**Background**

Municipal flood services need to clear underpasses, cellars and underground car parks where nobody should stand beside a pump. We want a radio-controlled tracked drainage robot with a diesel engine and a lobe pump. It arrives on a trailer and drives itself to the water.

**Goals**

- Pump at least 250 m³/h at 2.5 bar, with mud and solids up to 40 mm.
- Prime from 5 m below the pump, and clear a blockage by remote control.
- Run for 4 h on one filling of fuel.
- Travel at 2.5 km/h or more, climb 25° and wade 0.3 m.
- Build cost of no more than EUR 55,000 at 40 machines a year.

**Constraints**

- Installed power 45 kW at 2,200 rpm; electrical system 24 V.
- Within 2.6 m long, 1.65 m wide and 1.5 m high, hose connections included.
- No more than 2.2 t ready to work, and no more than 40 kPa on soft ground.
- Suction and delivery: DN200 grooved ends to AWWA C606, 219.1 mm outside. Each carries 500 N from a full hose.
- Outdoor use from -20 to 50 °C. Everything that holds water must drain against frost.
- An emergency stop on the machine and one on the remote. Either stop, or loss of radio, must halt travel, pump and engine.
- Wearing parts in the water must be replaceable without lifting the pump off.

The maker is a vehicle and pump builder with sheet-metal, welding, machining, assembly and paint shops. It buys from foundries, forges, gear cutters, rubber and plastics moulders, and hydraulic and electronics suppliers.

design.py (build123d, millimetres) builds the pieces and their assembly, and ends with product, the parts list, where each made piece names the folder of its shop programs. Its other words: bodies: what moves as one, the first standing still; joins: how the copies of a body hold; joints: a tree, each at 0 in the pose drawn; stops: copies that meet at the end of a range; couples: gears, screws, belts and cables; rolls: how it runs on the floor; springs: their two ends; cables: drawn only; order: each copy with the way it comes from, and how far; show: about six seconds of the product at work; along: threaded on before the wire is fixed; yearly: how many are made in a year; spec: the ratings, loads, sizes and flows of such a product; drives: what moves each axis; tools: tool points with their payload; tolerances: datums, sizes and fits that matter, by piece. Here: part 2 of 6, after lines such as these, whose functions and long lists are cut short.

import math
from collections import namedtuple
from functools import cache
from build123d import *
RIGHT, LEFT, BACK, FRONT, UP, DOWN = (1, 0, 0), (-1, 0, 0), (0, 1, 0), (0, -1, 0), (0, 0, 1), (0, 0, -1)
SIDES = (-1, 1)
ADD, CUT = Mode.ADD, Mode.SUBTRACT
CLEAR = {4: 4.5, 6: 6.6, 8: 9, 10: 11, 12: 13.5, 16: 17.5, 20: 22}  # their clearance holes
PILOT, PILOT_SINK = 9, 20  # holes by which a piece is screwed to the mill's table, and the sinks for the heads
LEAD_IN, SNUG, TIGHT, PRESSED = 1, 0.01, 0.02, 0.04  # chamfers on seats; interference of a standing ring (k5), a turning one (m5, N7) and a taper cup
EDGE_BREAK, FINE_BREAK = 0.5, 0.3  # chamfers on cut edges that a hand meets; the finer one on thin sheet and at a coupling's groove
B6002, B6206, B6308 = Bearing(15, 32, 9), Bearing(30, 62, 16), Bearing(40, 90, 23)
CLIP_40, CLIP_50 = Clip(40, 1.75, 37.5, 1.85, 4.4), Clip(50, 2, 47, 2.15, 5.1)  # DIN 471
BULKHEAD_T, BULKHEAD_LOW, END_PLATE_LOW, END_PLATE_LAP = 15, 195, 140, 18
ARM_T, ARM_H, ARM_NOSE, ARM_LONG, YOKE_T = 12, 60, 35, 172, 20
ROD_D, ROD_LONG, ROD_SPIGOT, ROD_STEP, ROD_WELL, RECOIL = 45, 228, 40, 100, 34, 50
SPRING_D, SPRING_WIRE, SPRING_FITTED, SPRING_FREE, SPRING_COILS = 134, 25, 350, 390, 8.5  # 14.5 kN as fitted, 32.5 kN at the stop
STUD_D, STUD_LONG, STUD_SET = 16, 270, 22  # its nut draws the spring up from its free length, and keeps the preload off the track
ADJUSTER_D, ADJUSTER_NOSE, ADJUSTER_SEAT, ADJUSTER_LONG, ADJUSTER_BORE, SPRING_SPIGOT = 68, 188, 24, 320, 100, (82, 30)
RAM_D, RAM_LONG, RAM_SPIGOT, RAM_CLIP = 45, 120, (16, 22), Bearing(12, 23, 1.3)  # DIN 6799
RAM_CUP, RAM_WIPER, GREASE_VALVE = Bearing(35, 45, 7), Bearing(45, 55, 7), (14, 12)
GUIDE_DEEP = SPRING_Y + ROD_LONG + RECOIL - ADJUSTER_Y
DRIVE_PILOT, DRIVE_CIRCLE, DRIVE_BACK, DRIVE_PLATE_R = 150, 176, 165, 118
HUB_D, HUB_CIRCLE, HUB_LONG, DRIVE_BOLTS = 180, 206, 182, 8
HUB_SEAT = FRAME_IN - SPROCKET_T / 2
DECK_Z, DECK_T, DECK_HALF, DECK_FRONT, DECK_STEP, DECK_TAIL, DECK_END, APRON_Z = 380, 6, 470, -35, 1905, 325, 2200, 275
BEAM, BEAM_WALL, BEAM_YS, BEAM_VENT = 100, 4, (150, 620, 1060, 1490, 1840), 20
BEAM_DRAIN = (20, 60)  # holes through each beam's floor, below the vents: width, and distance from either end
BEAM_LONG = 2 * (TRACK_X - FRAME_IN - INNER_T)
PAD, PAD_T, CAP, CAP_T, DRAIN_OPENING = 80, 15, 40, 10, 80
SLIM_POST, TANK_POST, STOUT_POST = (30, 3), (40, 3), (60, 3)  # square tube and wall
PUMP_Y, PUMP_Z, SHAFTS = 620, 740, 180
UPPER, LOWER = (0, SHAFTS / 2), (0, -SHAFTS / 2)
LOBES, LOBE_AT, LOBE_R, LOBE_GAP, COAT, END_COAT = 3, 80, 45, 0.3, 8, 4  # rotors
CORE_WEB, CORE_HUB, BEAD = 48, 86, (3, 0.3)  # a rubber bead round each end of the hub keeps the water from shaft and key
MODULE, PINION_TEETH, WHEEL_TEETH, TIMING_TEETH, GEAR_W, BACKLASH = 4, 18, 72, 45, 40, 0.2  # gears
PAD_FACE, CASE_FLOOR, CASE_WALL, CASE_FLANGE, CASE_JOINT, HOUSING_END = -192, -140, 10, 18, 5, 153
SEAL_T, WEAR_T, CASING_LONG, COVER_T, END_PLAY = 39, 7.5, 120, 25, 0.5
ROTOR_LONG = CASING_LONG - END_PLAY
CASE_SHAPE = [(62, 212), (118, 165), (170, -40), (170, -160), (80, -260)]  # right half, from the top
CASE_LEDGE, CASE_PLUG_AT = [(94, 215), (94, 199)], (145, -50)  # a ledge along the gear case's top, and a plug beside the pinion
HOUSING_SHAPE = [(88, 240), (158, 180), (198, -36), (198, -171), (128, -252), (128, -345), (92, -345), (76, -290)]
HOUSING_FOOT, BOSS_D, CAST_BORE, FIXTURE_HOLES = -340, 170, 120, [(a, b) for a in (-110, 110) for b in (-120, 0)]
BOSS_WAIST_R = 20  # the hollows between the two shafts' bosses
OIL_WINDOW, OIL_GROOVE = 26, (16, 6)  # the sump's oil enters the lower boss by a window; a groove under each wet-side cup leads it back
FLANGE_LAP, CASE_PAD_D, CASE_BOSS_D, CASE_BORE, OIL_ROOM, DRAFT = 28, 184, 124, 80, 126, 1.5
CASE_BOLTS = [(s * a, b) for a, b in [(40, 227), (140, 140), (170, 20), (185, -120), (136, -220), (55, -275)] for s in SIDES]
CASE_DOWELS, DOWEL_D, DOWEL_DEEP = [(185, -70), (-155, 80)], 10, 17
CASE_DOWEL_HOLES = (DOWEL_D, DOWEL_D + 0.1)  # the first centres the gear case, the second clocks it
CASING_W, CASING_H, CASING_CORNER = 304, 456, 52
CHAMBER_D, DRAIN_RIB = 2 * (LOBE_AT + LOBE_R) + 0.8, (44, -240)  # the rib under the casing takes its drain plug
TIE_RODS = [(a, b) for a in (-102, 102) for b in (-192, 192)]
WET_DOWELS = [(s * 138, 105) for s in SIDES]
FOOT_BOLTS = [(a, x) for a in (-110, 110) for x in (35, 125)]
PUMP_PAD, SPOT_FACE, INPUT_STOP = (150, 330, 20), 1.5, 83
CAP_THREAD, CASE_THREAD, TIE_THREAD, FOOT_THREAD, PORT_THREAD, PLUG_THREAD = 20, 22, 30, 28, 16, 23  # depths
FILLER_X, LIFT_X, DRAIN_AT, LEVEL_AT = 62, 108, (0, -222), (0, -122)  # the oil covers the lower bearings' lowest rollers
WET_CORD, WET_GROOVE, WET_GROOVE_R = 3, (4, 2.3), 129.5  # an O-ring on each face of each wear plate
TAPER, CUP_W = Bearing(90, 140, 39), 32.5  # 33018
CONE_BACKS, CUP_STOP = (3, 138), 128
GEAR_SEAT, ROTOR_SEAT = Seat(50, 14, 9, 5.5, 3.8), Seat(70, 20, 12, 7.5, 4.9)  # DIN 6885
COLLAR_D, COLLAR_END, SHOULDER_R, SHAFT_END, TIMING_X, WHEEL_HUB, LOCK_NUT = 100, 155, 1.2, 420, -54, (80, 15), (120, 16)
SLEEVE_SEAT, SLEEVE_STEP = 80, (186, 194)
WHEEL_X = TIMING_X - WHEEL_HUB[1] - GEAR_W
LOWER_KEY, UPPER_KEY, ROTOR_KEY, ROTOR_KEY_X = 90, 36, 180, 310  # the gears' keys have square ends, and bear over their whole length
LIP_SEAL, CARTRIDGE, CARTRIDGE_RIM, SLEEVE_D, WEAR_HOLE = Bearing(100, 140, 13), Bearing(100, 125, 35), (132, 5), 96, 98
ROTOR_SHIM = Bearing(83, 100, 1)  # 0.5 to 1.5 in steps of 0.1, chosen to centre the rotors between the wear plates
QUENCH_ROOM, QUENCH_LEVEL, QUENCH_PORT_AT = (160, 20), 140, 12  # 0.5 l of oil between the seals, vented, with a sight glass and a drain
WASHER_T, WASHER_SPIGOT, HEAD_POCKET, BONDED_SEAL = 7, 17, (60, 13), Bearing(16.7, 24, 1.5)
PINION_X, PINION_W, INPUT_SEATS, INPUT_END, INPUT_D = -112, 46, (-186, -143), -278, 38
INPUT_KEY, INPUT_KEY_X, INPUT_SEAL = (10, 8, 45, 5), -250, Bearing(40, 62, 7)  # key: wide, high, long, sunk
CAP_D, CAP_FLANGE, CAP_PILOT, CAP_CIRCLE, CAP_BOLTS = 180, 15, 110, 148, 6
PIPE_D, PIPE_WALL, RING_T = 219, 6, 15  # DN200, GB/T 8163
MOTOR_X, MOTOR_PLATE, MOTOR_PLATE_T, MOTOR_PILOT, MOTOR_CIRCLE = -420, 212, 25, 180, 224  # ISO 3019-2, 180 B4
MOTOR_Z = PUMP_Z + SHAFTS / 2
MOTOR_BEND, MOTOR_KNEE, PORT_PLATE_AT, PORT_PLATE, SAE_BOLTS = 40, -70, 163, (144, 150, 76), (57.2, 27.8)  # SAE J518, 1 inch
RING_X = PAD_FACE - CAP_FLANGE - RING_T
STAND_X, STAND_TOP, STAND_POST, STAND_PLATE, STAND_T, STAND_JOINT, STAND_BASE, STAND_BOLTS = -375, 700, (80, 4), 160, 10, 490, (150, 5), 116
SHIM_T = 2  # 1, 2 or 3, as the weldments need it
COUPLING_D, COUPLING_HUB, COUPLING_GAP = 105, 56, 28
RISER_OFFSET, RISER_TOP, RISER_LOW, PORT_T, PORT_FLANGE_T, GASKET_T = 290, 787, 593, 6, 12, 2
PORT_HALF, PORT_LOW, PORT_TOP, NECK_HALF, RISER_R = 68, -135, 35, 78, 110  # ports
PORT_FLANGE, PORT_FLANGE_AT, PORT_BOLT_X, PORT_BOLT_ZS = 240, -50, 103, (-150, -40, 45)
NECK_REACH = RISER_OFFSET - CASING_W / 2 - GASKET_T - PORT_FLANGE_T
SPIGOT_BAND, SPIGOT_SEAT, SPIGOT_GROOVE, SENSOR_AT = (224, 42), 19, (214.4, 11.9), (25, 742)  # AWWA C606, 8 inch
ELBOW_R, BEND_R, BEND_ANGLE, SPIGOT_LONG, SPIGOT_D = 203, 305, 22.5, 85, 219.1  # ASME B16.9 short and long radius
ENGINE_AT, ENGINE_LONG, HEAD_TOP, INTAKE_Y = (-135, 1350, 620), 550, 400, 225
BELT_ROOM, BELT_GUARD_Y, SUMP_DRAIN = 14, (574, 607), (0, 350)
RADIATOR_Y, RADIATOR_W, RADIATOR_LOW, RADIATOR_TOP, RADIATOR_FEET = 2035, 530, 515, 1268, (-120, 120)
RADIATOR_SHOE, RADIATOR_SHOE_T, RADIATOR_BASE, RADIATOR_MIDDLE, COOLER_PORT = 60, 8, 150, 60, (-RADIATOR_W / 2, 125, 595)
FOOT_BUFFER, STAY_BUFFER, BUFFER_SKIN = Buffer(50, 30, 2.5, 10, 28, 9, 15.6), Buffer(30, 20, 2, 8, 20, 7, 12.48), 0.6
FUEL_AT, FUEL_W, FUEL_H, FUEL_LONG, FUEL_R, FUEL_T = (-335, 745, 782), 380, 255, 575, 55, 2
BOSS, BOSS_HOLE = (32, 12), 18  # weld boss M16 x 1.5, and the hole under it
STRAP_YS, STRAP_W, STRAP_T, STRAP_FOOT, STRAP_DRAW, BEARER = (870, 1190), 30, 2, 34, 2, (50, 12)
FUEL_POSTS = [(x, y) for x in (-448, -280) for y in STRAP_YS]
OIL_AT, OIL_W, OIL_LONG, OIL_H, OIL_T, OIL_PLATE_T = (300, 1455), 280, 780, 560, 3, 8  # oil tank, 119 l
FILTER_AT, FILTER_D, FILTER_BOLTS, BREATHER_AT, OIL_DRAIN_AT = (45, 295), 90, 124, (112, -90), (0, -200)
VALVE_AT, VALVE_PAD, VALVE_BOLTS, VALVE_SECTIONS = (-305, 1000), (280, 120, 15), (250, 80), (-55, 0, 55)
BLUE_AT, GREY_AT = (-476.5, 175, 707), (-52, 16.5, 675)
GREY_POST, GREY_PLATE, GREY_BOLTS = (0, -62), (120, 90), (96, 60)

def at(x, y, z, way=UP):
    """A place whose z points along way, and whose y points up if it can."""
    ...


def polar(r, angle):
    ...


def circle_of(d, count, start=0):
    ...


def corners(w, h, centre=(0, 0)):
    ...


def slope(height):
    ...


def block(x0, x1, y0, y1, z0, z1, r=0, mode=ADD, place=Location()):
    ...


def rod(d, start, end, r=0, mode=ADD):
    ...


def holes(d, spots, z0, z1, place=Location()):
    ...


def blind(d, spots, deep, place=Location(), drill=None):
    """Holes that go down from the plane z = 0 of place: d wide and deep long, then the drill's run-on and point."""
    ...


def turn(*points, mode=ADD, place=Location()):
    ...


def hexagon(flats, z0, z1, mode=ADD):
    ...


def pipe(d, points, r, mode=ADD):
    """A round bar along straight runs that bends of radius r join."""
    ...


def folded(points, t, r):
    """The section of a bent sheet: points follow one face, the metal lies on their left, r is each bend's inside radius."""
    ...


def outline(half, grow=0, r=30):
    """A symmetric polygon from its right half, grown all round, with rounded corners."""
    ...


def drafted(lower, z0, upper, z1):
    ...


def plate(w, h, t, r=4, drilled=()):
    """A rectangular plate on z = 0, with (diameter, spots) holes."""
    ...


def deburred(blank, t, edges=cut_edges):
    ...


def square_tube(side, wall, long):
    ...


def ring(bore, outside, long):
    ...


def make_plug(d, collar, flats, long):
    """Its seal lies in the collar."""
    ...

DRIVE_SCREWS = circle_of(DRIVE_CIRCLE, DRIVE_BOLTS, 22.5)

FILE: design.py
def make_yoke_rod():
    """Slides in the adjuster, and hangs on the stud's nut; a socket reaches that down the well."""
    end, well, hole = 4 - YOKE_T, ROD_WELL, CLEAR[STUD_D]
    with BuildPart() as part:
        turn((well, end), (ROD_SPIGOT - 2, end), (ROD_SPIGOT, end + 1), (ROD_SPIGOT, 0), (ROD_D, 0), (ROD_D, ROD_LONG - 2), (ROD_D - 4, ROD_LONG),
             (hole, ROD_LONG), (hole, ROD_STEP), (well, ROD_STEP))
    return part.part


def make_recoil_spring():
    """Its ends are closed and ground flat, and it is pressed solid once before it is fitted."""
    return ring(SPRING_D - 2 * SPRING_WIRE, SPRING_D, SPRING_FITTED)


VALVE_PLACE = at(SPRING_D / 2 - 2, 0, ADJUSTER_NOSE + ADJUSTER_SEAT / 2, RIGHT)  # behind the window over its whole travel
GREASE_POCKET = (14, 29)


def make_adjuster():
    """Spring seat, guide for the yoke's rod and grease cylinder in one."""
    d, guide, seat, end, floor = ADJUSTER_D, ROD_D + 0.5, ADJUSTER_NOSE + ADJUSTER_SEAT, ADJUSTER_LONG, ADJUSTER_LONG - ADJUSTER_BORE
    step, mouth = ADJUSTER_NOSE - SPRING_SPIGOT[1], ADJUSTER_LONG - RAM_WIPER.width
    with BuildPart() as part:
        turn((0, GUIDE_DEEP), (guide, GUIDE_DEEP), (guide, 1), (guide + 2, 0), (d - 4, 0), (d, 2), (d, step - 9), (SPRING_SPIGOT[0], step),
             (SPRING_SPIGOT[0], ADJUSTER_NOSE), (SPRING_D, ADJUSTER_NOSE), (SPRING_D, seat), (d, seat),
             (d, end - 1), (d - 2, end), (RAM_WIPER.outside, end), (RAM_WIPER.outside, mouth), (RAM_D + 2, mouth), (RAM_D, mouth - 3), (RAM_D, floor), (0, floor))
        blind(STUD_D, [(0, 0)], STUD_SET + 4, at(0, 0, GUIDE_DEEP, DOWN))
        holes(GREASE_POCKET[0], [(0, 0)], floor - GREASE_POCKET[1], floor)
        block(-SPRING_D / 2, SPRING_D / 2, -ADJUSTER_SEAT / 2, ADJUSTER_SEAT / 2, 0, 2, mode=CUT, place=VALVE_PLACE)
        holes(7, [(0, 0)], 5 - SPRING_D / 2, 0, VALVE_PLACE)
        blind(GREASE_VALVE[0], [(0, 0)], GREASE_VALVE[1] + 3, VALVE_PLACE, GREASE_VALVE[0] - 1.5)
    return part.part


RAM_GROOVE, RAM_CLIP_AT = (10, RAM_CUP.width + 1), RAM_LONG + BULKHEAD_T + 0.3  # the groove's start and width


def make_ram():
    """Its spigot stands in the bulkhead."""
    d, (start, wide), (spigot, long), clip = RAM_D - 0.1, RAM_GROOVE, RAM_SPIGOT, RAM_CLIP_AT
    with BuildPart() as ram:
        turn((0, 0), (d - 2, 0), (d, 2), (d, start), (RAM_CUP.bore, start), (RAM_CUP.bore, start + wide), (d, start + wide), (d, RAM_LONG - 1), (d - 2, RAM_LONG),
             (spigot, RAM_LONG), (spigot, clip), (RAM_CLIP.bore, clip), (RAM_CLIP.bore, clip + RAM_CLIP.width + 0.05), (spigot, clip + RAM_CLIP.width + 0.05),
             (spigot, RAM_LONG + long - 3), (spigot - 5, RAM_LONG + long), (0, RAM_LONG + long))
    return ram.part


DRIVE_PORTS, DRIVE_LEAK = [(s * 35, 54, 22 - DRIVE_BACK) for s in SIDES], (0, 74, -85)


def make_drive_case():
    """z = 0 lies on the frame plate; the motor passes through it."""
    with BuildPart() as case:
        turn((0, -125), (DRIVE_PILOT - 14, -125), (DRIVE_PILOT - 6, -20), (DRIVE_PILOT, -18), (DRIVE_PILOT, 0), (200, 0), (200, 16), (120, 16), (120, 60), (140, 60),
             (140, 90), (0, 90))
        block(-58, 58, -42, 42, -DRIVE_BACK, -115, r=6)  # counterbalance valve
        for x, y, z in DRIVE_PORTS:
            rod(24, (x, 0, z), (x, y, z))
        rod(18, (0, 0, DRIVE_LEAK[2]), DRIVE_LEAK)
        holes(12, DRIVE_SCREWS, 0, 16)
    return case.part


def make_drive_hub():
    with BuildPart() as hub:
        turn((120.2, 17), (190, 17), (190, HUB_SEAT - 16), (230, HUB_SEAT - 16), (230, HUB_SEAT), (HUB_D, HUB_SEAT), (HUB_D, HUB_LONG - 3), (HUB_D - 6, HUB_LONG),
             (0, HUB_LONG),
             (0, 90.1), (140.2, 90.1), (140.2, 59.9), (120.2, 59.9))
        turn((150, HUB_LONG - 1.5), (153, HUB_LONG - 1.5), (153, HUB_LONG), (150, HUB_LONG), mode=CUT)  # the cover's seam
        holes(18, [(0, 0), *circle_of(90, 2, 70)], HUB_LONG - 4, HUB_LONG)  # oil plugs
        holes(12, circle_of(HUB_CIRCLE, DRIVE_BOLTS), HUB_SEAT - 16, HUB_SEAT)
    return hub.part


# Deck and what is welded on it

PUMP_BOLTS = [(x, PUMP_Y + a) for a, x in FOOT_BOLTS]
PUMP_PAD_X = (FOOT_BOLTS[0][1] + FOOT_BOLTS[1][1]) / 2


def deck_blank():
    path = [(DECK_END, APRON_Z), (DECK_END, DECK_Z), (DECK_FRONT, DECK_Z), (DECK_FRONT, APRON_Z)]
    with BuildPart() as deck:
        extrude(Plane.YZ * folded(path, DECK_T, 8), DECK_HALF, both=True)
        with BuildSketch():
            with Locations(*[(s * (DECK_TAIL + 200), DECK_STEP + 200) for s in SIDES]):
                RectangleRounded(400, 400, 20)  # room for the travel motors
        extrude(amount=DECK_Z, mode=CUT)
        holes(CLEAR[16], PUMP_BOLTS, DECK_Z - DECK_T, DECK_Z)
        holes(DRAIN_OPENING, [(a[0] + b[0], a[1] + b[1]) for a, b in ((ENGINE_AT, SUMP_DRAIN), (OIL_AT, OIL_DRAIN_AT))], DECK_Z - DECK_T, DECK_Z)
    return deck.part


def make_deck():
    return deburred(deck_blank(), DECK_T)


def make_cross_beam():
    d, inset = BEAM_DRAIN
    with BuildPart() as beam:
        add(square_tube(BEAM, BEAM_WALL, BEAM_LONG))
        holes(d, [(0, inset), (0, BEAM_LONG - inset)], -BEAM_WALL, 0, at(0, -BEAM / 2, 0, FRONT))
    return beam.part


RUNNER_Y = BEAM_YS[-1] + BEAM / 2


def make_runner():
    return square_tube(*STOUT_POST, DECK_END - 30 - RUNNER_Y)


def make_pad():
    return plate(PAD, PAD, PAD_T, drilled=[(12, [(0, 0)])])


def make_post_cap():
    return plate(CAP, CAP, CAP_T, drilled=[(8, [(0, 0)])])


def make_box_post():
    return square_tube(*SLIM_POST, BLUE_AT[2] - CAP_T - DECK_Z)


def make_tank_post():
    return square_tube(*TANK_POST, FUEL_AT[2] - BEARER[1] - DECK_Z)


def make_cabinet_post():
    return square_tube(*STOUT_POST, GREY_AT[2] - CAP_T - DECK_Z)


def make_radiator_post():
    return square_tube(*STOUT_POST, RADIATOR_LOW - FOOT_BUFFER.high - PAD_T - DECK_Z)


def make_radiator_pad():
    return plate(PAD, RADIATOR_BASE + RADIATOR_SHOE, PAD_T, drilled=[(10, [(0, s * RADIATOR_BASE / 2) for s in SIDES]), (16, [(0, 0)])])


def make_cabinet_plate():
    return plate(*GREY_PLATE, CAP_T, drilled=[(8, corners(*GREY_BOLTS)), (12, [(0, 0)])])


STRAP_BOLT = FUEL_W / 2 + STRAP_T + 20


def tank_bearer_blank():
    vents = [(x - FUEL_AT[0], 0) for x, y in FUEL_POSTS if y == STRAP_YS[0]]
    return plate(2 * STRAP_BOLT + 32, *BEARER, drilled=[(8, [(s * STRAP_BOLT, 0) for s in SIDES]), (14, vents)])


def make_tank_bearer():
    return deburred(tank_bearer_blank(), BEARER[1])


def make_pump_pad():
    return plate(*PUMP_PAD, drilled=[(CLEAR[16], [(x - PUMP_PAD_X, a) for a, x in FOOT_BOLTS])])


def make_valve_pad():
    return plate(*VALVE_PAD, drilled=[(10, corners(*VALVE_BOLTS))])


def make_stand_base():
    return square_tube(*STAND_BASE, STAND_JOINT - STAND_T - DECK_Z)


def make_stand_lid():
    return plate(STAND_PLATE, STAND_PLATE, STAND_T, drilled=[(10, corners(STAND_BOLTS, STAND_BOLTS))])


def make_stand_plate():
    return plate(STAND_PLATE, STAND_PLATE, STAND_T, drilled=[(CLEAR[10] + 1, corners(STAND_BOLTS, STAND_BOLTS)), (12, [(0, 0)])])


def make_stand_shim():
    return plate(STAND_PLATE, STAND_PLATE, SHIM_T, drilled=[(CLEAR[10] + 1, corners(STAND_BOLTS, STAND_BOLTS))])


def make_stand_post():
    return square_tube(*STAND_POST, STAND_TOP - STAND_JOINT - SHIM_T - 2 * STAND_T)


def make_stand_top():
    return plate(STAND_PLATE + 20, STAND_PLATE, STAND_T)


# Lobe pump

CAP_SCREWS = [(a, b + UPPER[1]) for a, b in circle_of(CAP_CIRCLE, CAP_BOLTS)]
BOSS_END, CASE_WEB = PINION_X - 4, (PAD_FACE + 30, PAD_FACE + 40)
INPUT_BORE = B6308.outside + TIGHT  # H7: the bearings slide in
CASE_FLANK = (Vector(CASE_SHAPE[2]) - Vector(CASE_SHAPE[1])).normalized()
CASE_PLUG = at(-CASE_SHAPE[1][0] - CASE_FLANK.X / CASE_FLANK.Y * (CASE_PLUG_AT[0] - CASE_SHAPE[1][1]), *CASE_PLUG_AT, (CASE_FLANK.Y, CASE_FLANK.X, 0))
FLANGE_SEAT = CASE_JOINT - CASE_FLANGE + SPOT_FACE  # the screws' spot faces


def gear_case_casting(stock=0):
    """A tub that opens toward the bearing housing, and parts at its rim."""
    flange, floor, rim = CASE_JOINT - CASE_FLANGE, CASE_FLOOR + 12, CASE_JOINT + stock
    room = drafted(outline(CASE_SHAPE, -CASE_WALL - slope(CASE_JOINT - floor), 22), floor, outline(CASE_SHAPE, slope(stock) - CASE_WALL, 22), rim)
    with BuildPart() as case:
        add(drafted(outline(CASE_SHAPE, -slope(flange - CASE_FLOOR)), CASE_FLOOR, outline(CASE_SHAPE), flange))
        add(drafted(outline(CASE_SHAPE, FLANGE_LAP - slope(CASE_FLANGE), 50), flange, outline(CASE_SHAPE, FLANGE_LAP + slope(stock), 50), rim))
        add(room, mode=CUT)
        turn((0, PAD_FACE - stock), (CASE_PAD_D - 2 * slope(stock), PAD_FACE - stock), (CASE_PAD_D + 2 * slope(CASE_FLOOR - PAD_FACE), CASE_FLOOR),
             (CASE_BOSS_D + 2 * slope(BOSS_END - CASE_FLOOR), CASE_FLOOR), (CASE_BOSS_D, BOSS_END), (0, BOSS_END), place=Pos(*UPPER))
        fillet(case.edges().filter_by_position(Axis.Z, floor - 0.1, floor + 0.1), 5)
        fillet(case.edges().filter_by_position(Axis.Z, CASE_FLOOR - 0.1, CASE_FLOOR + 0.1), 5)
        fillet(case.faces().filter_by_position(Axis.Z, flange - 0.1, flange + 0.1)[0].inner_wires()[0].edges(), 3)
        add(drafted(outline(CASE_LEDGE, -slope(flange - floor), 3), floor, outline(CASE_LEDGE, 0, 3), flange) - room)
        for mouth, web in zip((PAD_FACE - stock, BOSS_END), CASE_WEB):  # the bore is cast up to a web
            turn((0, mouth), (CASE_BORE - 4, mouth), (CASE_BORE - 8, web), (0, web), mode=CUT, place=Pos(*UPPER))
    return case.part


def make_gear_case():
    d, seat = INPUT_BORE, INPUT_SEATS[1] + B6308.width
    with BuildPart() as case:
        add(gear_case_casting())
        turn((0, PAD_FACE), (d + 2 * LEAD_IN, PAD_FACE), (d, PAD_FACE + LEAD_IN), (d, seat), (INPUT_STOP, seat), (INPUT_STOP, BOSS_END), (0, BOSS_END), mode=CUT,
             place=Pos(*UPPER))
        blind(12, CAP_SCREWS, CAP_THREAD, at(0, 0, PAD_FACE, DOWN) * Rot(0, 0, 180))
        holes(CLEAR[12], CASE_BOLTS, FLANGE_SEAT, CASE_JOINT)
        holes(22, CASE_BOLTS, FLANGE_SEAT - 4, FLANGE_SEAT)
        for d, place in zip(CASE_DOWEL_HOLES, CASE_DOWELS):
            holes(d, [place], CASE_JOINT - CASE_FLANGE - 4, CASE_JOINT)
        holes(24, [DRAIN_AT, LEVEL_AT], CASE_FLOOR, CASE_FLOOR + 18)
        holes(34, [DRAIN_AT, LEVEL_AT], CASE_FLOOR, CASE_FLOOR + SPOT_FACE)
        holes(16, [(0, 0)], -CASE_WALL - 5, 1, CASE_PLUG)
    return case.part


HOUSING_TOP = HOUSING_SHAPE[0][1] - 4  # spot faces for the filler and for a lifting eye
HOUSING_SINK = 14
TOP_HOLES = [(24, 22.5, 95, FILLER_X), (16, 14, 40, LIFT_X)]  # thread, drill, depth, place; the filler's hole goes on, and leads splash between the upper bearings
CUP_BACKS = (CONE_BACKS[0] + TAPER.width, CONE_BACKS[1] - TAPER.width)


def twin_boss(grow):
    """Round both shafts, and drawn in between them, where a lump would freeze last."""
    r, reach = BOSS_D / 2 + grow, BOSS_D / 2 + BOSS_WAIST_R
    angle = -math.degrees(math.asin(UPPER[1] / reach))
    (x, y), waist = tuple(Vector(UPPER) + Vector(polar(r, angle)))[:2], polar(reach, angle)[0] - BOSS_WAIST_R + grow
    with BuildSketch() as sketch:
        with BuildLine():
            for s in SIDES:
                ThreePointArc((s * x, s * y), (0, s * (UPPER[1] + r)), (-s * x, s * y))
                ThreePointArc((-s * x, s * y), (-s * waist, 0), (-s * x, -s * y))
        make_face()
    return sketch.face()


def housing_casting(stock=0, broken=0):
    """A tub on two feet, with a twin boss for both shafts and one for each tie rod; it parts at the gear side. broken: the chamfer round both ends."""
    face, floor, end = CASE_JOINT - stock, CASE_JOINT + OIL_ROOM, HOUSING_END + stock
    wide, narrow = slope(stock), -slope(end - CASE_JOINT) * 0.7
    sections = sorted({(face, wide - broken), (face + broken, wide), (end - broken, narrow), (end, narrow - broken)})
    with BuildPart() as housing:
        add(Solid.make_loft([Pos(0, 0, z) * outline(HOUSING_SHAPE, grow, 10).outer_wire() for z, grow in sections], ruled=True))
        add(drafted(outline(CASE_SHAPE, slope(stock) - 3, 26), face, outline(CASE_SHAPE, -3 - slope(OIL_ROOM), 26), floor), mode=CUT)
        add(drafted(twin_boss(-slope(stock)), face, twin_boss(slope(OIL_ROOM)), floor))
        fillet(housing.edges().filter_by_position(Axis.Z, floor - 0.1, floor + 0.1), 5)
        for centre in TIE_RODS:
            turn((0, floor - 30), (30, floor - 30), (36, floor - 27), (42, floor + 2), (0, floor + 2), place=Pos(*centre))
        for centre in (UPPER, LOWER):
            turn((0, face), (CAST_BORE, face), (CAST_BORE - 2 * slope(end - face), end), (0, end), mode=CUT, place=Pos(*centre))
            block(-OIL_GROOVE[0] / 2, OIL_GROOVE[0] / 2, -TAPER.outside / 2 - OIL_GROOVE[1], 0, CUP_BACKS[0] + 10, CONE_BACKS[1] - 1, r=3, mode=CUT, place=Pos(*centre))
        rod(OIL_WINDOW, (*LOWER, FILLER_X + 8), (0, LOWER[1] - BOSS_D / 2 - 10, FILLER_X + 8), mode=CUT)
    return housing.part


def make_bearing_housing():
    d, cups = TAPER.outside - PRESSED, CUP_BACKS
    gear_side, wet_side = at(0, 0, CASE_JOINT, DOWN) * Rot(0, 0, 180), at(0, 0, HOUSING_END)
    with BuildPart() as housing:
        add(housing_casting(broken=EDGE_BREAK))
        block(-200, 200, HOUSING_FOOT - 20, HOUSING_FOOT, CASE_JOINT, HOUSING_END, mode=CUT)
        for centre in (UPPER, LOWER):
            turn((0, CASE_JOINT), (d + 2, CASE_JOINT), (d, CASE_JOINT + 1), (d, cups[0]), (CUP_STOP, cups[0]), (CUP_STOP, cups[1]), (d, cups[1]), (d, HOUSING_END - 1),
                 (d + 2, HOUSING_END), (0, HOUSING_END), mode=CUT, place=Pos(*centre))
        blind(12, CASE_BOLTS, CASE_THREAD, gear_side)
        blind(DOWEL_D, [(-a, b) for a, b in CASE_DOWELS], DOWEL_DEEP, gear_side, DOWEL_D - 0.2)
        blind(20, TIE_RODS, TIE_THREAD, wet_side)
        blind(DOWEL_D, WET_DOWELS, DOWEL_DEEP, wet_side, DOWEL_D - 0.2)
        blind(16, FOOT_BOLTS, FOOT_THREAD, at(0, HOUSING_FOOT, 0, FRONT))
        top = at(0, HOUSING_TOP, 0, BACK)
        holes(38, [(0, FILLER_X), (0, LIFT_X)], 0, 10, top)
        for d, drill, deep, x in TOP_HOLES:
            holes(drill, [(0, x)], -deep, 0, top)
            holes(d, [(0, x)], -PLUG_THREAD, 0, top)
        for way in FIXTURE_HOLES:
            turn((0, CASE_JOINT + OIL_ROOM - 6), (PILOT, CASE_JOINT + OIL_ROOM - 6), (PILOT, HOUSING_END - HOUSING_SINK + 0.3 * PILOT),
                 (PILOT_SINK, HOUSING_END - HOUSING_SINK + 0.3 * PILOT_SINK),
                 (PILOT_SINK, HOUSING_END), (0, HOUSING_END), mode=CUT, place=Pos(*way))
    return housing.part


def wet_outline(sides=0, grow=0):
    """sides: what stands on the two port faces."""
    a, b = CASING_W / 2, CASING_H / 2
    quarter = [(a - CASING_CORNER, b), (a + sides, b - CASING_CORNER - sides)]
    return outline(quarter + [(x, -y) for x, y in quarter[::-1]], grow)


def wet_plate(t):
    with BuildPart() as part:
        extrude(wet_outline(), t, dir=UP)
        holes(CLEAR[20], TIE_RODS, 0, t)
    return part.part


def wet_groove(place=Location()):
    """Round both chambers, down from the plane z = 0 of place."""
    with BuildSketch(place) as groove:
        SlotCenterToCenter(SHAFTS, 2 * WET_GROOVE_R + WET_GROOVE[0], rotation=90)
        SlotCenterToCenter(SHAFTS, 2 * WET_GROOVE_R - WET_GROOVE[0], rotation=90, mode=CUT)
    extrude(groove.sketch, -WET_GROOVE[1], mode=CUT)


def make_wet_seal():
    """As it lies in its groove, whose face is z = 0."""
    z = WET_CORD / 2 - WET_GROOVE[1]
    with BuildSketch(Plane.XY.offset(z)) as path:
        SlotCenterToCenter(SHAFTS, 2 * WET_GROOVE_R, rotation=90)
    wire = path.sketch.wire()
    with BuildPart() as seal:
        add(Solid.sweep(Face(Wire.make_circle(WET_CORD / 2, Plane(wire @ 0, z_dir=wire % 0))), wire))
    return seal.part


QUENCH_VENT, QUENCH_DRAIN = [at(0, s * CASING_H / 2, QUENCH_PORT_AT, (0, s, 0)) for s in (1, -1)]
QUENCH_GLASS = at(-CASING_W / 2, QUENCH_LEVEL, QUENCH_PORT_AT, LEFT)
QUENCH_PORTS = [(QUENCH_VENT, 62), (QUENCH_DRAIN, 62), (QUENCH_GLASS, 98)]  # and how deep each is drilled


def make_seal_housing():
    """Holds both seal cartridges; the quench room opens toward the bearing housing."""
    d, (rim, rim_t) = CARTRIDGE.outside + TIGHT, CARTRIDGE_RIM
    with BuildPart() as housing:
        add(wet_plate(SEAL_T))
        for centre in (UPPER, (0, 0), LOWER):
            holes(QUENCH_ROOM[0], [centre], 0, QUENCH_ROOM[1])
        holes(d, [UPPER, LOWER], 0, SEAL_T)
        holes(rim + 1, [UPPER, LOWER], SEAL_T - rim_t, SEAL_T)
        holes(DOWEL_D, WET_DOWELS, 0, SEAL_T)
        wet_groove(at(0, 0, SEAL_T))
        for port, deep in QUENCH_PORTS:
            holes(14.5, [(0, 0)], -deep, 0, port)
            holes(16, [(0, 0)], -16, 0, port)
    return housing.part


def make_wear_plate(t=WEAR_T):
    with BuildPart() as part:
        add(wet_plate(t))
        holes(WEAR_HOLE, [UPPER, LOWER], 0, t)
        holes(DOWEL_D + 0.6, WET_DOWELS, 0, t)
    return part.part


def make_front_cover():
    with BuildPart() as cover:
        add(deburred(wet_plate(COVER_T), COVER_T))
        holes(HEAD_POCKET[0], [UPPER, LOWER], 0, HEAD_POCKET[1])
        wet_groove(at(0, 0, 0, DOWN))
    return cover.part


CASING_DRAIN = at(0, DRAIN_RIB[1] + 4, CASING_LONG / 2, FRONT)


def drain_rib(grow):
    wide, low = DRAIN_RIB
    return outline([(wide / 2 + 8, 30 - CASING_H / 2), (wide / 2, low)], grow, 4)


def casing_casting(stock=0):
    """Solid, before the core; it parts at its end z = 0."""
    with BuildPart() as casing:
        add(drafted(wet_outline(5, slope(stock)), -stock, wet_outline(5, -slope(CASING_LONG + stock)), CASING_LONG + stock))
        add(drafted(drain_rib(slope(stock)), -stock, drain_rib(-slope(CASING_LONG + stock)), CASING_LONG + stock))
    return casing.part


def casing_ports(reach, top):
    with BuildPart() as ports:
        with BuildSketch(Plane.YZ):
            with Locations(((PORT_LOW + PORT_TOP) / 2, CASING_LONG)):
                RectangleRounded(PORT_TOP - PORT_LOW, 2 * PORT_HALF, 15)
        extrude(amount=reach, both=True)
        split(bisect_by=Plane.XY.offset(top), keep=Keep.BOTTOM)
    return ports.part


def make_casing_half():
    # Two halves, so that a cutter reaches the middle of the bores
    port_screws = [(b, CASING_LONG - PORT_BOLT_X) for b in PORT_BOLT_ZS]
    with BuildPart() as casing:
        add(casing_casting())
        block(-CASING_W / 2, CASING_W / 2, -CASING_H, CASING_H, 0, CASING_LONG, mode=Mode.INTERSECT)
        holes(CHAMBER_D, [UPPER], 0, CASING_LONG)
        holes(CHAMBER_D, [LOWER], 0, CASING_LONG)
        add(casing_ports(CASING_W, CASING_LONG + 1), mode=CUT)
        holes(CLEAR[20], TIE_RODS, 0, CASING_LONG)
        wet_groove(at(0, 0, 0, DOWN))
        blind(DOWEL_D, WET_DOWELS, DOWEL_DEEP, at(0, 0, CASING_LONG), DOWEL_D - 0.2)
        blind(DOWEL_D, WET_DOWELS, DOWEL_DEEP, at(0, 0, 0, DOWN) * Rot(0, 0, 180), DOWEL_D - 0.2)
        for s in SIDES:
            blind(10, [(s * b, z) for b, z in port_screws], PORT_THREAD, at(s * CASING_W / 2, 0, 0, (s, 0, 0)))
        holes(34, [(0, 0)], 0, 6, CASING_DRAIN)
        holes(24, [(0, 0)], -PLUG_THREAD, 0, CASING_DRAIN)
    return casing.part


def keyed_bore(seat, long):
    d = seat.d
    turn((0, 0), (d + 3, 0), (d, 1.5), (d, long - 1.5), (d + 3, long), (0, long), mode=CUT)
    block(0, d / 2 + seat.hub, -seat.key_w / 2, seat.key_w / 2, 0, long, mode=CUT)


def core_outline(grow):
    with BuildSketch() as sketch:
        Circle(SHAFTS - LOBE_AT - LOBE_R - COAT + grow)
        with PolarLocations(0, LOBES):
            Rectangle(LOBE_AT, CORE_WEB + 2 * grow, align=(Align.MIN, Align.CENTER))
        with PolarLocations(LOBE_AT, LOBES):
            Circle(LOBE_R - COAT + grow)
        fillet(sketch.vertices(), 5)
    return sketch.face()


def core_casting(stock=0):
    """The rotor's iron core, which parts at its end z = 0."""
    with BuildPart() as core:
        add(drafted(core_outline(slope(stock)), -stock, core_outline(-slope(ROTOR_LONG + stock)), ROTOR_LONG + stock))
    return core.part


def make_rotor_core():
    """Only its hub reaches the rotor's ends."""
    with BuildPart() as core:
        add(core_casting())
        turn((0, 0), (CORE_HUB, 0), (CORE_HUB, END_COAT), (CHAMBER_D, END_COAT), (CHAMBER_D, ROTOR_LONG - END_COAT), (CORE_HUB, ROTOR_LONG - END_COAT),
             (CORE_HUB, ROTOR_LONG), (0, ROTOR_LONG), mode=Mode.INTERSECT)
        keyed_bore(ROTOR_SEAT, ROTOR_LONG)
    return core.part


def rotor_outline():
    """Round lobes, and between them the hollows that the other rotor's lobes sweep."""
    half, hollow = 180 / LOBES / 2, []
    for k in range(-8, 9):
        lobe = Vector(SHAFTS, 0) + Vector(polar(LOBE_AT, 180 + half * k / 8))
        touch = lobe + (Vector(SHAFTS / 2, 0) - lobe).normalized() * (LOBE_R + LOBE_GAP)
        hollow.append(touch.rotate(Axis.Z, half * k / 8 + 2 * half))
    pitch = [Edge.make_three_point_arc(hollow[-1].rotate(Axis.Z, -4 * half), (LOBE_AT + LOBE_R - LOBE_GAP, 0), hollow[0]), Edge.make_spline(hollow)]
    return Face(Wire([e.rotate(Axis.Z, 4 * half * k) for k in range(LOBES) for e in pitch]))


def rotor_blank(profile):
    """Coat and core as one, with a bead on each end."""
    wide, high = BEAD
    with BuildPart() as blank:
        extrude(profile, ROTOR_LONG, dir=UP)
        for end in (at(0, 0, 0, DOWN), at(0, 0, ROTOR_LONG)):
            turn((CORE_HUB + 1, 0), (CORE_HUB + 1 + 2 * wide, 0), (CORE_HUB + 1 + wide, high), place=end)
    return blank.part


def make_rotor_coat():
    with BuildPart() as coat:
        add(rotor_blank(rotor_outline()))
        add(make_rotor_core(), mode=CUT)
        holes(CORE_HUB, [(0, 0)], 0, ROTOR_LONG)
    return coat.part


def gear_outline(teeth):
    """Involute teeth of 20 degrees, one of them on +x."""
    def involute(r):
        angle = math.acos(min(base / r, 1))
        return math.degrees(math.tan(angle) - angle)

    pitch = MODULE * teeth / 2
    base, root, tip = pitch * math.cos(math.radians(20)), pitch - 1.25 * MODULE, pitch + MODULE
    half, start = 90 / teeth - math.degrees(BACKLASH / 2 / pitch) + involute(pitch), max(base, root)
    flank = [(r, half - involute(r)) for r in (start + (tip - start) * (k / 6) ** 1.5 for k in range(7))]
    tooth = [Edge.make_spline([Vector(polar(r, -a)) for r, a in flank]), Edge.make_three_point_arc(polar(tip, -flank[-1][1]), (tip, 0), polar(tip, flank[-1][1])),
             Edge.make_spline([Vector(polar(r, a)) for r, a in flank[::-1]]),
             Edge.make_three_point_arc(polar(root, flank[0][1]), polar(root, 180 / teeth), polar(root, 360 / teeth - flank[0][1]))]
    if base > root:
        tooth += [Edge.make_line(polar(root, s * half), polar(base, s * half)) for s in SIDES]
    face = Face(Wire.combine([e.rotate(Axis.Z, 360 * k / teeth) for k in range(teeth) for e in tooth])[0])
    return face.fillet_2d(0.45 * MODULE, [v for v in face.vertices() if Vector(v).length < root + 0.01]) if base > root else face


def make_timing_gear():
    with BuildPart() as gear:
        extrude(gear_outline(TIMING_TEETH), GEAR_W, dir=UP)
        keyed_bore(GEAR_SEAT, GEAR_W)
    return gear.part


def make_gear_wheel():
    with BuildPart() as gear:
        extrude(gear_outline(WHEEL_TEETH), GEAR_W, dir=UP)
        rod(WHEEL_HUB[0], (0, 0, GEAR_W), (0, 0, GEAR_W + WHEEL_HUB[1]))
        keyed_bore(GEAR_SEAT, GEAR_W + WHEEL_HUB[1])
    return gear.part


def keyway(w, long, z, floor):
    with BuildSketch(Plane.YZ.offset(floor)) as slot:
        with Locations((0, z)):
            SlotOverall(long, w, rotation=90)
    extrude(slot.sketch, COLLAR_D / 2, mode=CUT)


NUT_THREAD = (TIMING_X + GEAR_W, CONE_BACKS[0] + 1)  # M90 x 2
SHAFT_TAP, CONE_SEAT = 32, TAPER.bore + TIGHT
GEAR_FIT, SLEEVE_FIT, ROTOR_FIT = GEAR_SEAT.d - 0.02, SLEEVE_SEAT - 0.02, ROTOR_SEAT.d - 0.02
SHOULDERS = [(GEAR_FIT, NUT_THREAD[0]), (CONE_SEAT, CONE_BACKS[1]), (SLEEVE_FIT, COLLAR_END)]


def shaft_blank(first):
    """first: where the outermost gear begins."""
    clip, d = CLIP_50, GEAR_FIT
    with BuildPart() as blank:
        turn((0, first - 7), (d - 2, first - 7), (d, first - 6), (d, first - clip.slot), (clip.groove, first - clip.slot), (clip.groove, first), (d, first),
             (d, NUT_THREAD[0]),
             (TAPER.bore - 3, NUT_THREAD[0]), (CONE_SEAT, NUT_THREAD[0] + 1.5), (CONE_SEAT, CONE_BACKS[1]), (COLLAR_D, CONE_BACKS[1]), (COLLAR_D, COLLAR_END - 3),
             (COLLAR_D - 2, COLLAR_END),
             (SLEEVE_FIT, COLLAR_END), (SLEEVE_FIT, SLEEVE_STEP[0]), (ROTOR_FIT, SLEEVE_STEP[1]), (ROTOR_FIT, SHAFT_END - 1), (ROTOR_FIT - 2, SHAFT_END), (0, SHAFT_END))
    return blank.part

def lobe_shaft(first, key):
    with BuildPart() as shaft:
        add(shaft_blank(first))
        fillet([e for e in shaft.edges().filter_by(GeomType.CIRCLE) for d, z in SHOULDERS if math.dist((2 * e.radius, e.arc_center.Z), (d, z)) < 0.01], SHOULDER_R)
        blind(16, [(0, 0)], SHAFT_TAP, at(0, 0, SHAFT_END))
        keyway(ROTOR_SEAT.key_w, ROTOR_KEY, ROTOR_KEY_X, ROTOR_SEAT.d / 2 - ROTOR_SEAT.sunk)
        keyway(GEAR_SEAT.key_w, key + GEAR_SEAT.key_w, NUT_THREAD[0] - key / 2, GEAR_SEAT.d / 2 - GEAR_SEAT.sunk)
    return shaft.part


def make_upper_shaft():
    return lobe_shaft(TIMING_X, UPPER_KEY)


def make_lower_shaft():
    return lobe_shaft(WHEEL_X, LOWER_KEY)


def make_pinion_shaft():
    clip, d, seat, step = CLIP_40, B6308.bore + TIGHT, INPUT_SEATS[1] + B6308.width, INPUT_END + COUPLING_HUB
    with BuildPart() as shaft:
        turn((0, INPUT_END), (INPUT_D - 2, INPUT_END), (INPUT_D, INPUT_END + 1), (INPUT_D, step), (INPUT_D + 1, step), (d, step + 2), (d, INPUT_SEATS[0] - clip.slot),
             (clip.groove, INPUT_SEATS[0] - clip.slot),
             (clip.groove, INPUT_SEATS[0]), (d, INPUT_SEATS[0]), (d, seat), (50, seat), (50, PINION_X), (0, PINION_X))
        extrude(Pos(0, 0, PINION_X) * gear_outline(PINION_TEETH), PINION_W, dir=UP)
        keyway(INPUT_KEY[0], INPUT_KEY[2], INPUT_KEY_X, INPUT_D / 2 - INPUT_KEY[3])
    return shaft.part


def make_bearing_spacer():
    return ring(B6308.bore + 0.3, 50, INPUT_SEATS[1] - INPUT_SEATS[0] - B6308.width)


def make_outer_spacer():
    return ring(80, B6308.outside - 0.2, INPUT_SEATS[1] - INPUT_SEATS[0] - B6308.width)


def make_rotor_washer():
    """Its spigot centres the outer rotor's end, and stops 2 short of the shaft."""
    d = ROTOR_SEAT.d - 0.1
    with BuildPart() as washer:
        turn((CLEAR[16], -WASHER_SPIGOT), (d - 2, -WASHER_SPIGOT), (d, 1 - WASHER_SPIGOT), (d, 0), (SLEEVE_D, 0), (SLEEVE_D, WASHER_T - 1), (SLEEVE_D - 2, WASHER_T),
             (CLEAR[16], WASHER_T))
    return washer.part


def make_rotor_shim():
    return ring(*ROTOR_SHIM)


CAP_SEAL_X = PAD_FACE - 12


def make_seal_cap():
    """Holds the input bearings and their seal, and centres the lantern."""
    d, seal, back = B6308.outside - 0.1, INPUT_SEAL, PAD_FACE - CAP_FLANGE
    with BuildPart() as cap:
        turn((44, back - 10), (CAP_PILOT - 2.1, back - 10), (CAP_PILOT - 0.1, back - 9), (CAP_PILOT - 0.1, back), (CAP_D, back), (CAP_D, PAD_FACE), (d, PAD_FACE),
             (d, INPUT_SEATS[0] - 1.2), (d - 2, INPUT_SEATS[0] - 0.2),
             (78, INPUT_SEATS[0] - 0.2), (78, PAD_FACE - 2), (seal.outside + 2, PAD_FACE - 2), (seal.outside, PAD_FACE - 3), (seal.outside, CAP_SEAL_X), (44, CAP_SEAL_X))
        holes(CLEAR[12], circle_of(CAP_CIRCLE, CAP_BOLTS), back, PAD_FACE)
    return cap.part


def make_taper_cup():
    """Its back is z = 0."""
    with BuildPart() as cup:
        turn((122, 0), (TAPER.outside - 3, 0), (TAPER.outside, 1.5), (TAPER.outside, CUP_W), (133.7, CUP_W))
    return cup.part


def make_taper_cone():
    with BuildPart() as cone:
        turn((TAPER.bore, 0), (103, 0), (103, 2.5), (122.8, 2.5), (133.6, CUP_W), (114, CUP_W + 2), (114, TAPER.width), (TAPER.bore + 4, TAPER.width),
             (TAPER.bore, TAPER.width - 2))
    return cone.part


def make_lock_nut():
    with BuildPart() as nut:
        add(ring(TAPER.bore, *LOCK_NUT))
        with PolarLocations(LOCK_NUT[0] / 2, 4):
            Box(8, 10, 2 * LOCK_NUT[1], mode=CUT)
    return nut.part


def make_seal_cartridge():
    """The standing half, with the springs, one face and its O-ring; z = 0 is its wet end, on which the wear plate lies."""
    (bore, d, long), (rim, rim_t) = CARTRIDGE, CARTRIDGE_RIM
    with BuildPart() as cartridge:
        turn((bore, 0), (rim, 0), (rim, -rim_t), (d, -rim_t), (d, 2 - long), (d - 2, -long), (bore, -long), (bore, -20.1), (114.4, -20.1), (114.4, -7.9), (bore, -7.9))
    return cartridge.part


def make_seal_sleeve():
    """The turning half, with the other face; the rotor bolt clamps it between shim and rotor."""
    back, front = COLLAR_END + ROTOR_SHIM.width - HOUSING_END - SEAL_T, WEAR_T + END_PLAY
    with BuildPart() as sleeve:
        turn((SLEEVE_SEAT + 3, back), (SLEEVE_D, back), (SLEEVE_D, -20), (114, -20), (114, -8), (SLEEVE_D, -8), (SLEEVE_D, front), (ROTOR_SEAT.d + 2, front),
             (ROTOR_SEAT.d + 2, front - 5), (SLEEVE_SEAT, front - 5), (SLEEVE_SEAT, back + 1.5))
    return sleeve.part


def make_roller_race(inner):
    """NU 308: the outer ring carries the rollers, drawn as a band."""
    d, outside, w = B6308
    return ring(d, 52, w) if inner else ring(52.05, outside, w)


def make_sight_glass():
    with BuildPart() as glass:
        add(make_plug(16, 21, 19, 10))
        holes(12, [(0, 0)], 9, 12)
    return glass.part


def make_lantern_ring():
    with BuildPart() as part:
        add(ring(CAP_PILOT, PIPE_D + 11, RING_T))
        holes(CLEAR[12], circle_of(CAP_CIRCLE, CAP_BOLTS), 0, RING_T)
    return part.part


LANTERN_LONG = RING_X - MOTOR_X - MOTOR_PLATE_T


def make_lantern_tube():
    return ring(PIPE_D - 2 * PIPE_WALL, PIPE_D, LANTERN_LONG)


MOTOR_SCREWS = circle_of(MOTOR_CIRCLE, 4, 45)


def make_motor_plate():
    half = MOTOR_PLATE / 2 + 9
    with BuildPart() as part:
        with BuildSketch() as face:
            Polygon((-half, half), (-half, -half), (-STAND_PLATE / 2 + 10, STAND_TOP - MOTOR_Z), (STAND_PLATE / 2 - 10, STAND_TOP - MOTOR_Z), (half, -half), (half, half),
                    align=None)
            fillet(face.vertices().filter_by_position(Axis.Y, -half, half), 20)
        extrude(amount=MOTOR_PLATE_T)
        holes(MOTOR_PILOT, [(0, 0)], 0, MOTOR_PLATE_T)
        holes(16, MOTOR_SCREWS, 0, MOTOR_PLATE_T)
    return part.part


def claws(start, sweep, z0, z1, inner, count=4):
    for k in range(count):
        face = Face(Wire.make_polygon([(inner / 2, 0, z0), (COUPLING_D / 2, 0, z0), (COUPLING_D / 2, 0, z1), (inner / 2, 0, z1)]))
        add(Solid.revolve(face, sweep, Axis.Z).rotate(Axis.Z, start + 360 * k / count))


def make_coupling_hub(bore, key):
    """Its claws stand on z = 0."""
    with BuildPart() as hub:
        turn((bore, -COUPLING_HUB), (85, -COUPLING_HUB), (85, -22), (COUPLING_D, -22), (COUPLING_D, 0), (bore, 0))
        claws(-11.25, 22.5, 0, COUPLING_GAP - 3, 62)
        block(0, bore / 2 + 3.3, -key / 2, key / 2, -COUPLING_HUB, 0, mode=CUT)
    return hub.part


def make_coupling_spider():
    with BuildPart() as spider:
        add(ring(48, 61, COUPLING_GAP))
        claws(11.25, 22.5, 0, COUPLING_GAP, 58, 8)
    return spider.part


MOTOR_BARREL = Pos(MOTOR_KNEE, 0, 0) * Rot(0, MOTOR_BEND - 90, 0)
PORT_PLATE_PLACE = MOTOR_BARREL * Pos(0, 0, PORT_PLATE_AT)
PORT_CENTRE = PORT_PLATE_PLACE.position
MOTOR_PORTS = [at(PORT_CENTRE.X, -PORT_PLATE[1] / 2, PORT_CENTRE.Z, FRONT), at(PORT_CENTRE.X, PORT_PLATE[1] / 2, PORT_CENTRE.Z, BACK) * Rot(0, 0, -90)]
SAE_SCREWS = [tuple(Vector(p).rotate(Axis.Z, 90 - MOTOR_BEND))[:2] for p in corners(*SAE_BOLTS)]
PLATE_SCREWS, PLATE_SEAT, SAE_FLANGE = corners(PORT_PLATE[0] - 22, PORT_PLATE[1] - 26), 18 - PORT_PLATE[2] / 2, 18
MOTOR_DRAIN = at(-52, 0, 100)
MOTOR_SHAFT = INPUT_END - COUPLING_GAP - MOTOR_X


def make_motor_case():
    """Bent-axis motor; x = 0 is its flange."""
    barrel = PORT_PLATE_AT - PORT_PLATE[2] / 2
    with BuildPart() as case:
        add(at(-22, 0, 0, RIGHT) * plate(MOTOR_PLATE - 2, MOTOR_PLATE - 2, 22, 24, [(CLEAR[16], MOTOR_SCREWS)]))
        rod(MOTOR_PILOT - 0.06, (0, 0, 0), (10, 0, 0))
        block(MOTOR_KNEE - 55, -20, -72, 72, -82, 82, r=36)
        rod(150, (-40, 0, 0), (-10, 0, 0))
        block(-70, 70, -63, 63, -20, barrel + 40, r=30, place=MOTOR_BARREL)
        block(-90, 90, -80, 80, barrel, barrel + 50, mode=CUT, place=MOTOR_BARREL)
        add(MOTOR_BARREL * Pos(0, 0, barrel - 16) * plate(*PORT_PLATE[:2], 16, 10))
        holes(12, PLATE_SCREWS, barrel - 16, barrel, MOTOR_BARREL)
        rod(36, (MOTOR_DRAIN.position.X, 0, 60), MOTOR_DRAIN.position)
        holes(16, [(0, 0)], -14, 0, MOTOR_DRAIN)
        turn((0, -60.1), (70.2, -60.1), (70.2, -19.9), (45.2, -19.9), (45.2, 10), (0, 10), mode=CUT, place=at(0, 0, 0, RIGHT))
    return case.part


def make_port_plate():
    w, across, t = PORT_PLATE
    with BuildPart() as part:
        block(-w / 2, w / 2, -across / 2, across / 2, -t / 2, t / 2, r=10, place=PORT_PLATE_PLACE)
        holes(CLEAR[12], PLATE_SCREWS, -t / 2, t / 2, PORT_PLATE_PLACE)
        holes(28, PLATE_SCREWS, PLATE_SEAT, t / 2, PORT_PLATE_PLACE)
        block(-45, 45, -55, 55, t / 2 - 20, t / 2 + 12, r=10, place=PORT_PLATE_PLACE)
        for y in (-30, 0, 30):  # ribs
            block(-w / 2 - 8, w / 2 + 8, y - 4, y + 4, 2 - t / 2, t / 2 - 8, r=3, place=PORT_PLATE_PLACE)
        for port in MOTOR_PORTS:
            holes(12, SAE_SCREWS, -20, 0, port)
    return part.part


def make_motor_shaft():
    """Along z, with its key."""
    with BuildPart() as shaft:
        turn((0, -60), (70, -60), (70, -20), (45, -20), (45, MOTOR_SHAFT - COUPLING_HUB), (40, MOTOR_SHAFT - COUPLING_HUB), (40, MOTOR_SHAFT - 1), (38, MOTOR_SHAFT),
             (0, MOTOR_SHAFT))
        block(15, 23, -6, 6, MOTOR_SHAFT - 50, MOTOR_SHAFT - 5)
    return shaft.part


Tail = namedtuple("Tail", "tube rise radius run ferrule long")
MOTOR_TAIL, COOLER_TAIL, SMALL_TAIL = Tail(30, 88, 42, 145, 42, 75), Tail(30, 85, 50, 150, 44, 62), Tail(14, 50, 18, 62, 20, 30)
FUEL_TAIL, TAIL_THREAD, TEE_RISE, TEE_ARM = Tail(11, 24, 10, 80, 17, 32), 12, 28, 32


def swept_tail(tail):
    """A hose tail that rises along z and turns toward +x."""
    pipe(tail.tube, [(0, 0, 0), (0, 0, tail.rise), (tail.run - 5, 0, tail.rise)], tail.radius)
    rod(tail.ferrule, (tail.run - tail.long, 0, tail.rise), (tail.run, 0, tail.rise), r=2)


def make_motor_tail():
    with BuildPart() as tail:
        swept_tail(MOTOR_TAIL)
        with BuildSketch():
            RectangleRounded(81, 62, 14, rotation=90 - MOTOR_BEND)
        extrude(amount=SAE_FLANGE)
        holes(CLEAR[12], SAE_SCREWS, 0, SAE_FLANGE)
    return tail.part


def make_screwed_tail(tail, thread, flats, dip=0):
    with BuildPart() as part:
        swept_tail(tail)
        hexagon(flats, 0, flats / 2)
        rod(thread, (0, 0, -TAIL_THREAD), (0, 0, 0))
        if dip:
            rod(10, (0, 0, -dip), (0, 0, 0))
    return part.part


def make_leak_tee():
    with BuildPart() as tee:
        turn((0, -TAIL_THREAD), (16, -TAIL_THREAD), (16, 0), (14, 0), (14, TEE_RISE), (0, TEE_RISE))
        hexagon(22, 0, 10)
        rod(18, (-TEE_ARM, 0, TEE_RISE), (TEE_ARM, 0, TEE_RISE), r=2)
    return tee.part


# Goosenecks: a port box's origin is on its riser's axis, with the pump toward +x

NECK_ANGLE = math.degrees(math.atan2(NECK_HALF, NECK_REACH) + math.acos(RISER_R / math.hypot(NECK_HALF, NECK_REACH)))
SENSOR_PLACE = Rot(0, 0, NECK_ANGLE) * at(RISER_R, -SENSOR_AT[0], SENSOR_AT[1] - RISER_LOW - PORT_T, RIGHT)  # on the shell, above the silt
PORT_SCREWS = [(s * PORT_BOLT_X, b - PORT_FLANGE_AT) for s in SIDES for b in PORT_BOLT_ZS]


def port_face(t):
    with BuildPart() as part:
        add(plate(PORT_FLANGE, PORT_FLANGE, t, 12, [(CLEAR[10] + 1, PORT_SCREWS)]))
        with BuildSketch():
            with Locations((0, (PORT_LOW + PORT_TOP) / 2 - PORT_FLANGE_AT)):
                RectangleRounded(2 * PORT_HALF, PORT_TOP - PORT_LOW, 15)
        extrude(amount=t, mode=CUT)
    return part.part


def make_port_flange():
    return port_face(PORT_FLANGE_T)


def make_port_gasket():
    return port_face(GASKET_T)


def make_port_shell():
    leg = math.sqrt(NECK_HALF ** 2 + NECK_REACH ** 2 - RISER_R ** 2)
    with BuildPart() as shell:
        with BuildSketch():
            Circle(RISER_R)
            Circle(RISER_R - PORT_T, mode=CUT)
            Polygon((0, 0), polar(6 * RISER_R, -NECK_ANGLE), polar(6 * RISER_R, NECK_ANGLE), align=None, mode=CUT)
            for s in SIDES:
                with Locations(Rot(0, 0, s * NECK_ANGLE) * Pos(RISER_R - PORT_T / 2, -s * leg / 2)):
                    Rectangle(PORT_T, leg)
        extrude(amount=RISER_TOP - RISER_LOW - 2 * PORT_T)
        holes(BOSS_HOLE, [(0, 0)], -PORT_T, 0, SENSOR_PLACE)
    return shell.part


def port_end(hole):
    r = RISER_R + 3
    with BuildPart() as part:
        with BuildSketch():
            Circle(r)
            Polygon(polar(r, NECK_ANGLE), polar(r, -NECK_ANGLE), (NECK_REACH, -NECK_HALF - 3), (NECK_REACH, NECK_HALF + 3), align=None)
            Circle(hole / 2, mode=CUT)
        extrude(amount=PORT_T)
    return part.part


def make_port_floor():
    return port_end(BOSS_HOLE)


def make_port_lid():
    return port_end(PIPE_D - 2 * PIPE_WALL - 6)


def pipe_bend(radius, angle, beads=()):
    """Rises from z = 0 and turns toward +x; beads: (angle, sweep) of the weld seams on it."""
    def part_of(outside, bore, start, sweep):
        axis = Axis((radius, 0, 0), BACK)
        return Solid.revolve(Face(Wire.make_circle(outside / 2), [Wire.make_circle(bore / 2)]), sweep, axis).rotate(axis, start)

    with BuildPart() as bend:
        add(part_of(PIPE_D, PIPE_D - 2 * PIPE_WALL, 0, angle))
        for start, sweep in beads:
            add(part_of(PIPE_D + 3, PIPE_D - 3, start, sweep))
    return bend.part


def make_elbow():
    return pipe_bend(ELBOW_R, 90)


def make_bend():
    return pipe_bend(BEND_R, BEND_ANGLE, [(0.3, 1), (BEND_ANGLE - 4.4, 1.2), (BEND_ANGLE - 1.6, 1.2)])


def after_bend(radius, angle):
    return Pos(radius, 0, 0) * Rot(0, angle, 0) * Pos(-radius, 0, 0)


SPIGOT_NECK = (SPIGOT_LONG - SPIGOT_SEAT - SPIGOT_GROOVE[1], SPIGOT_LONG - SPIGOT_SEAT)
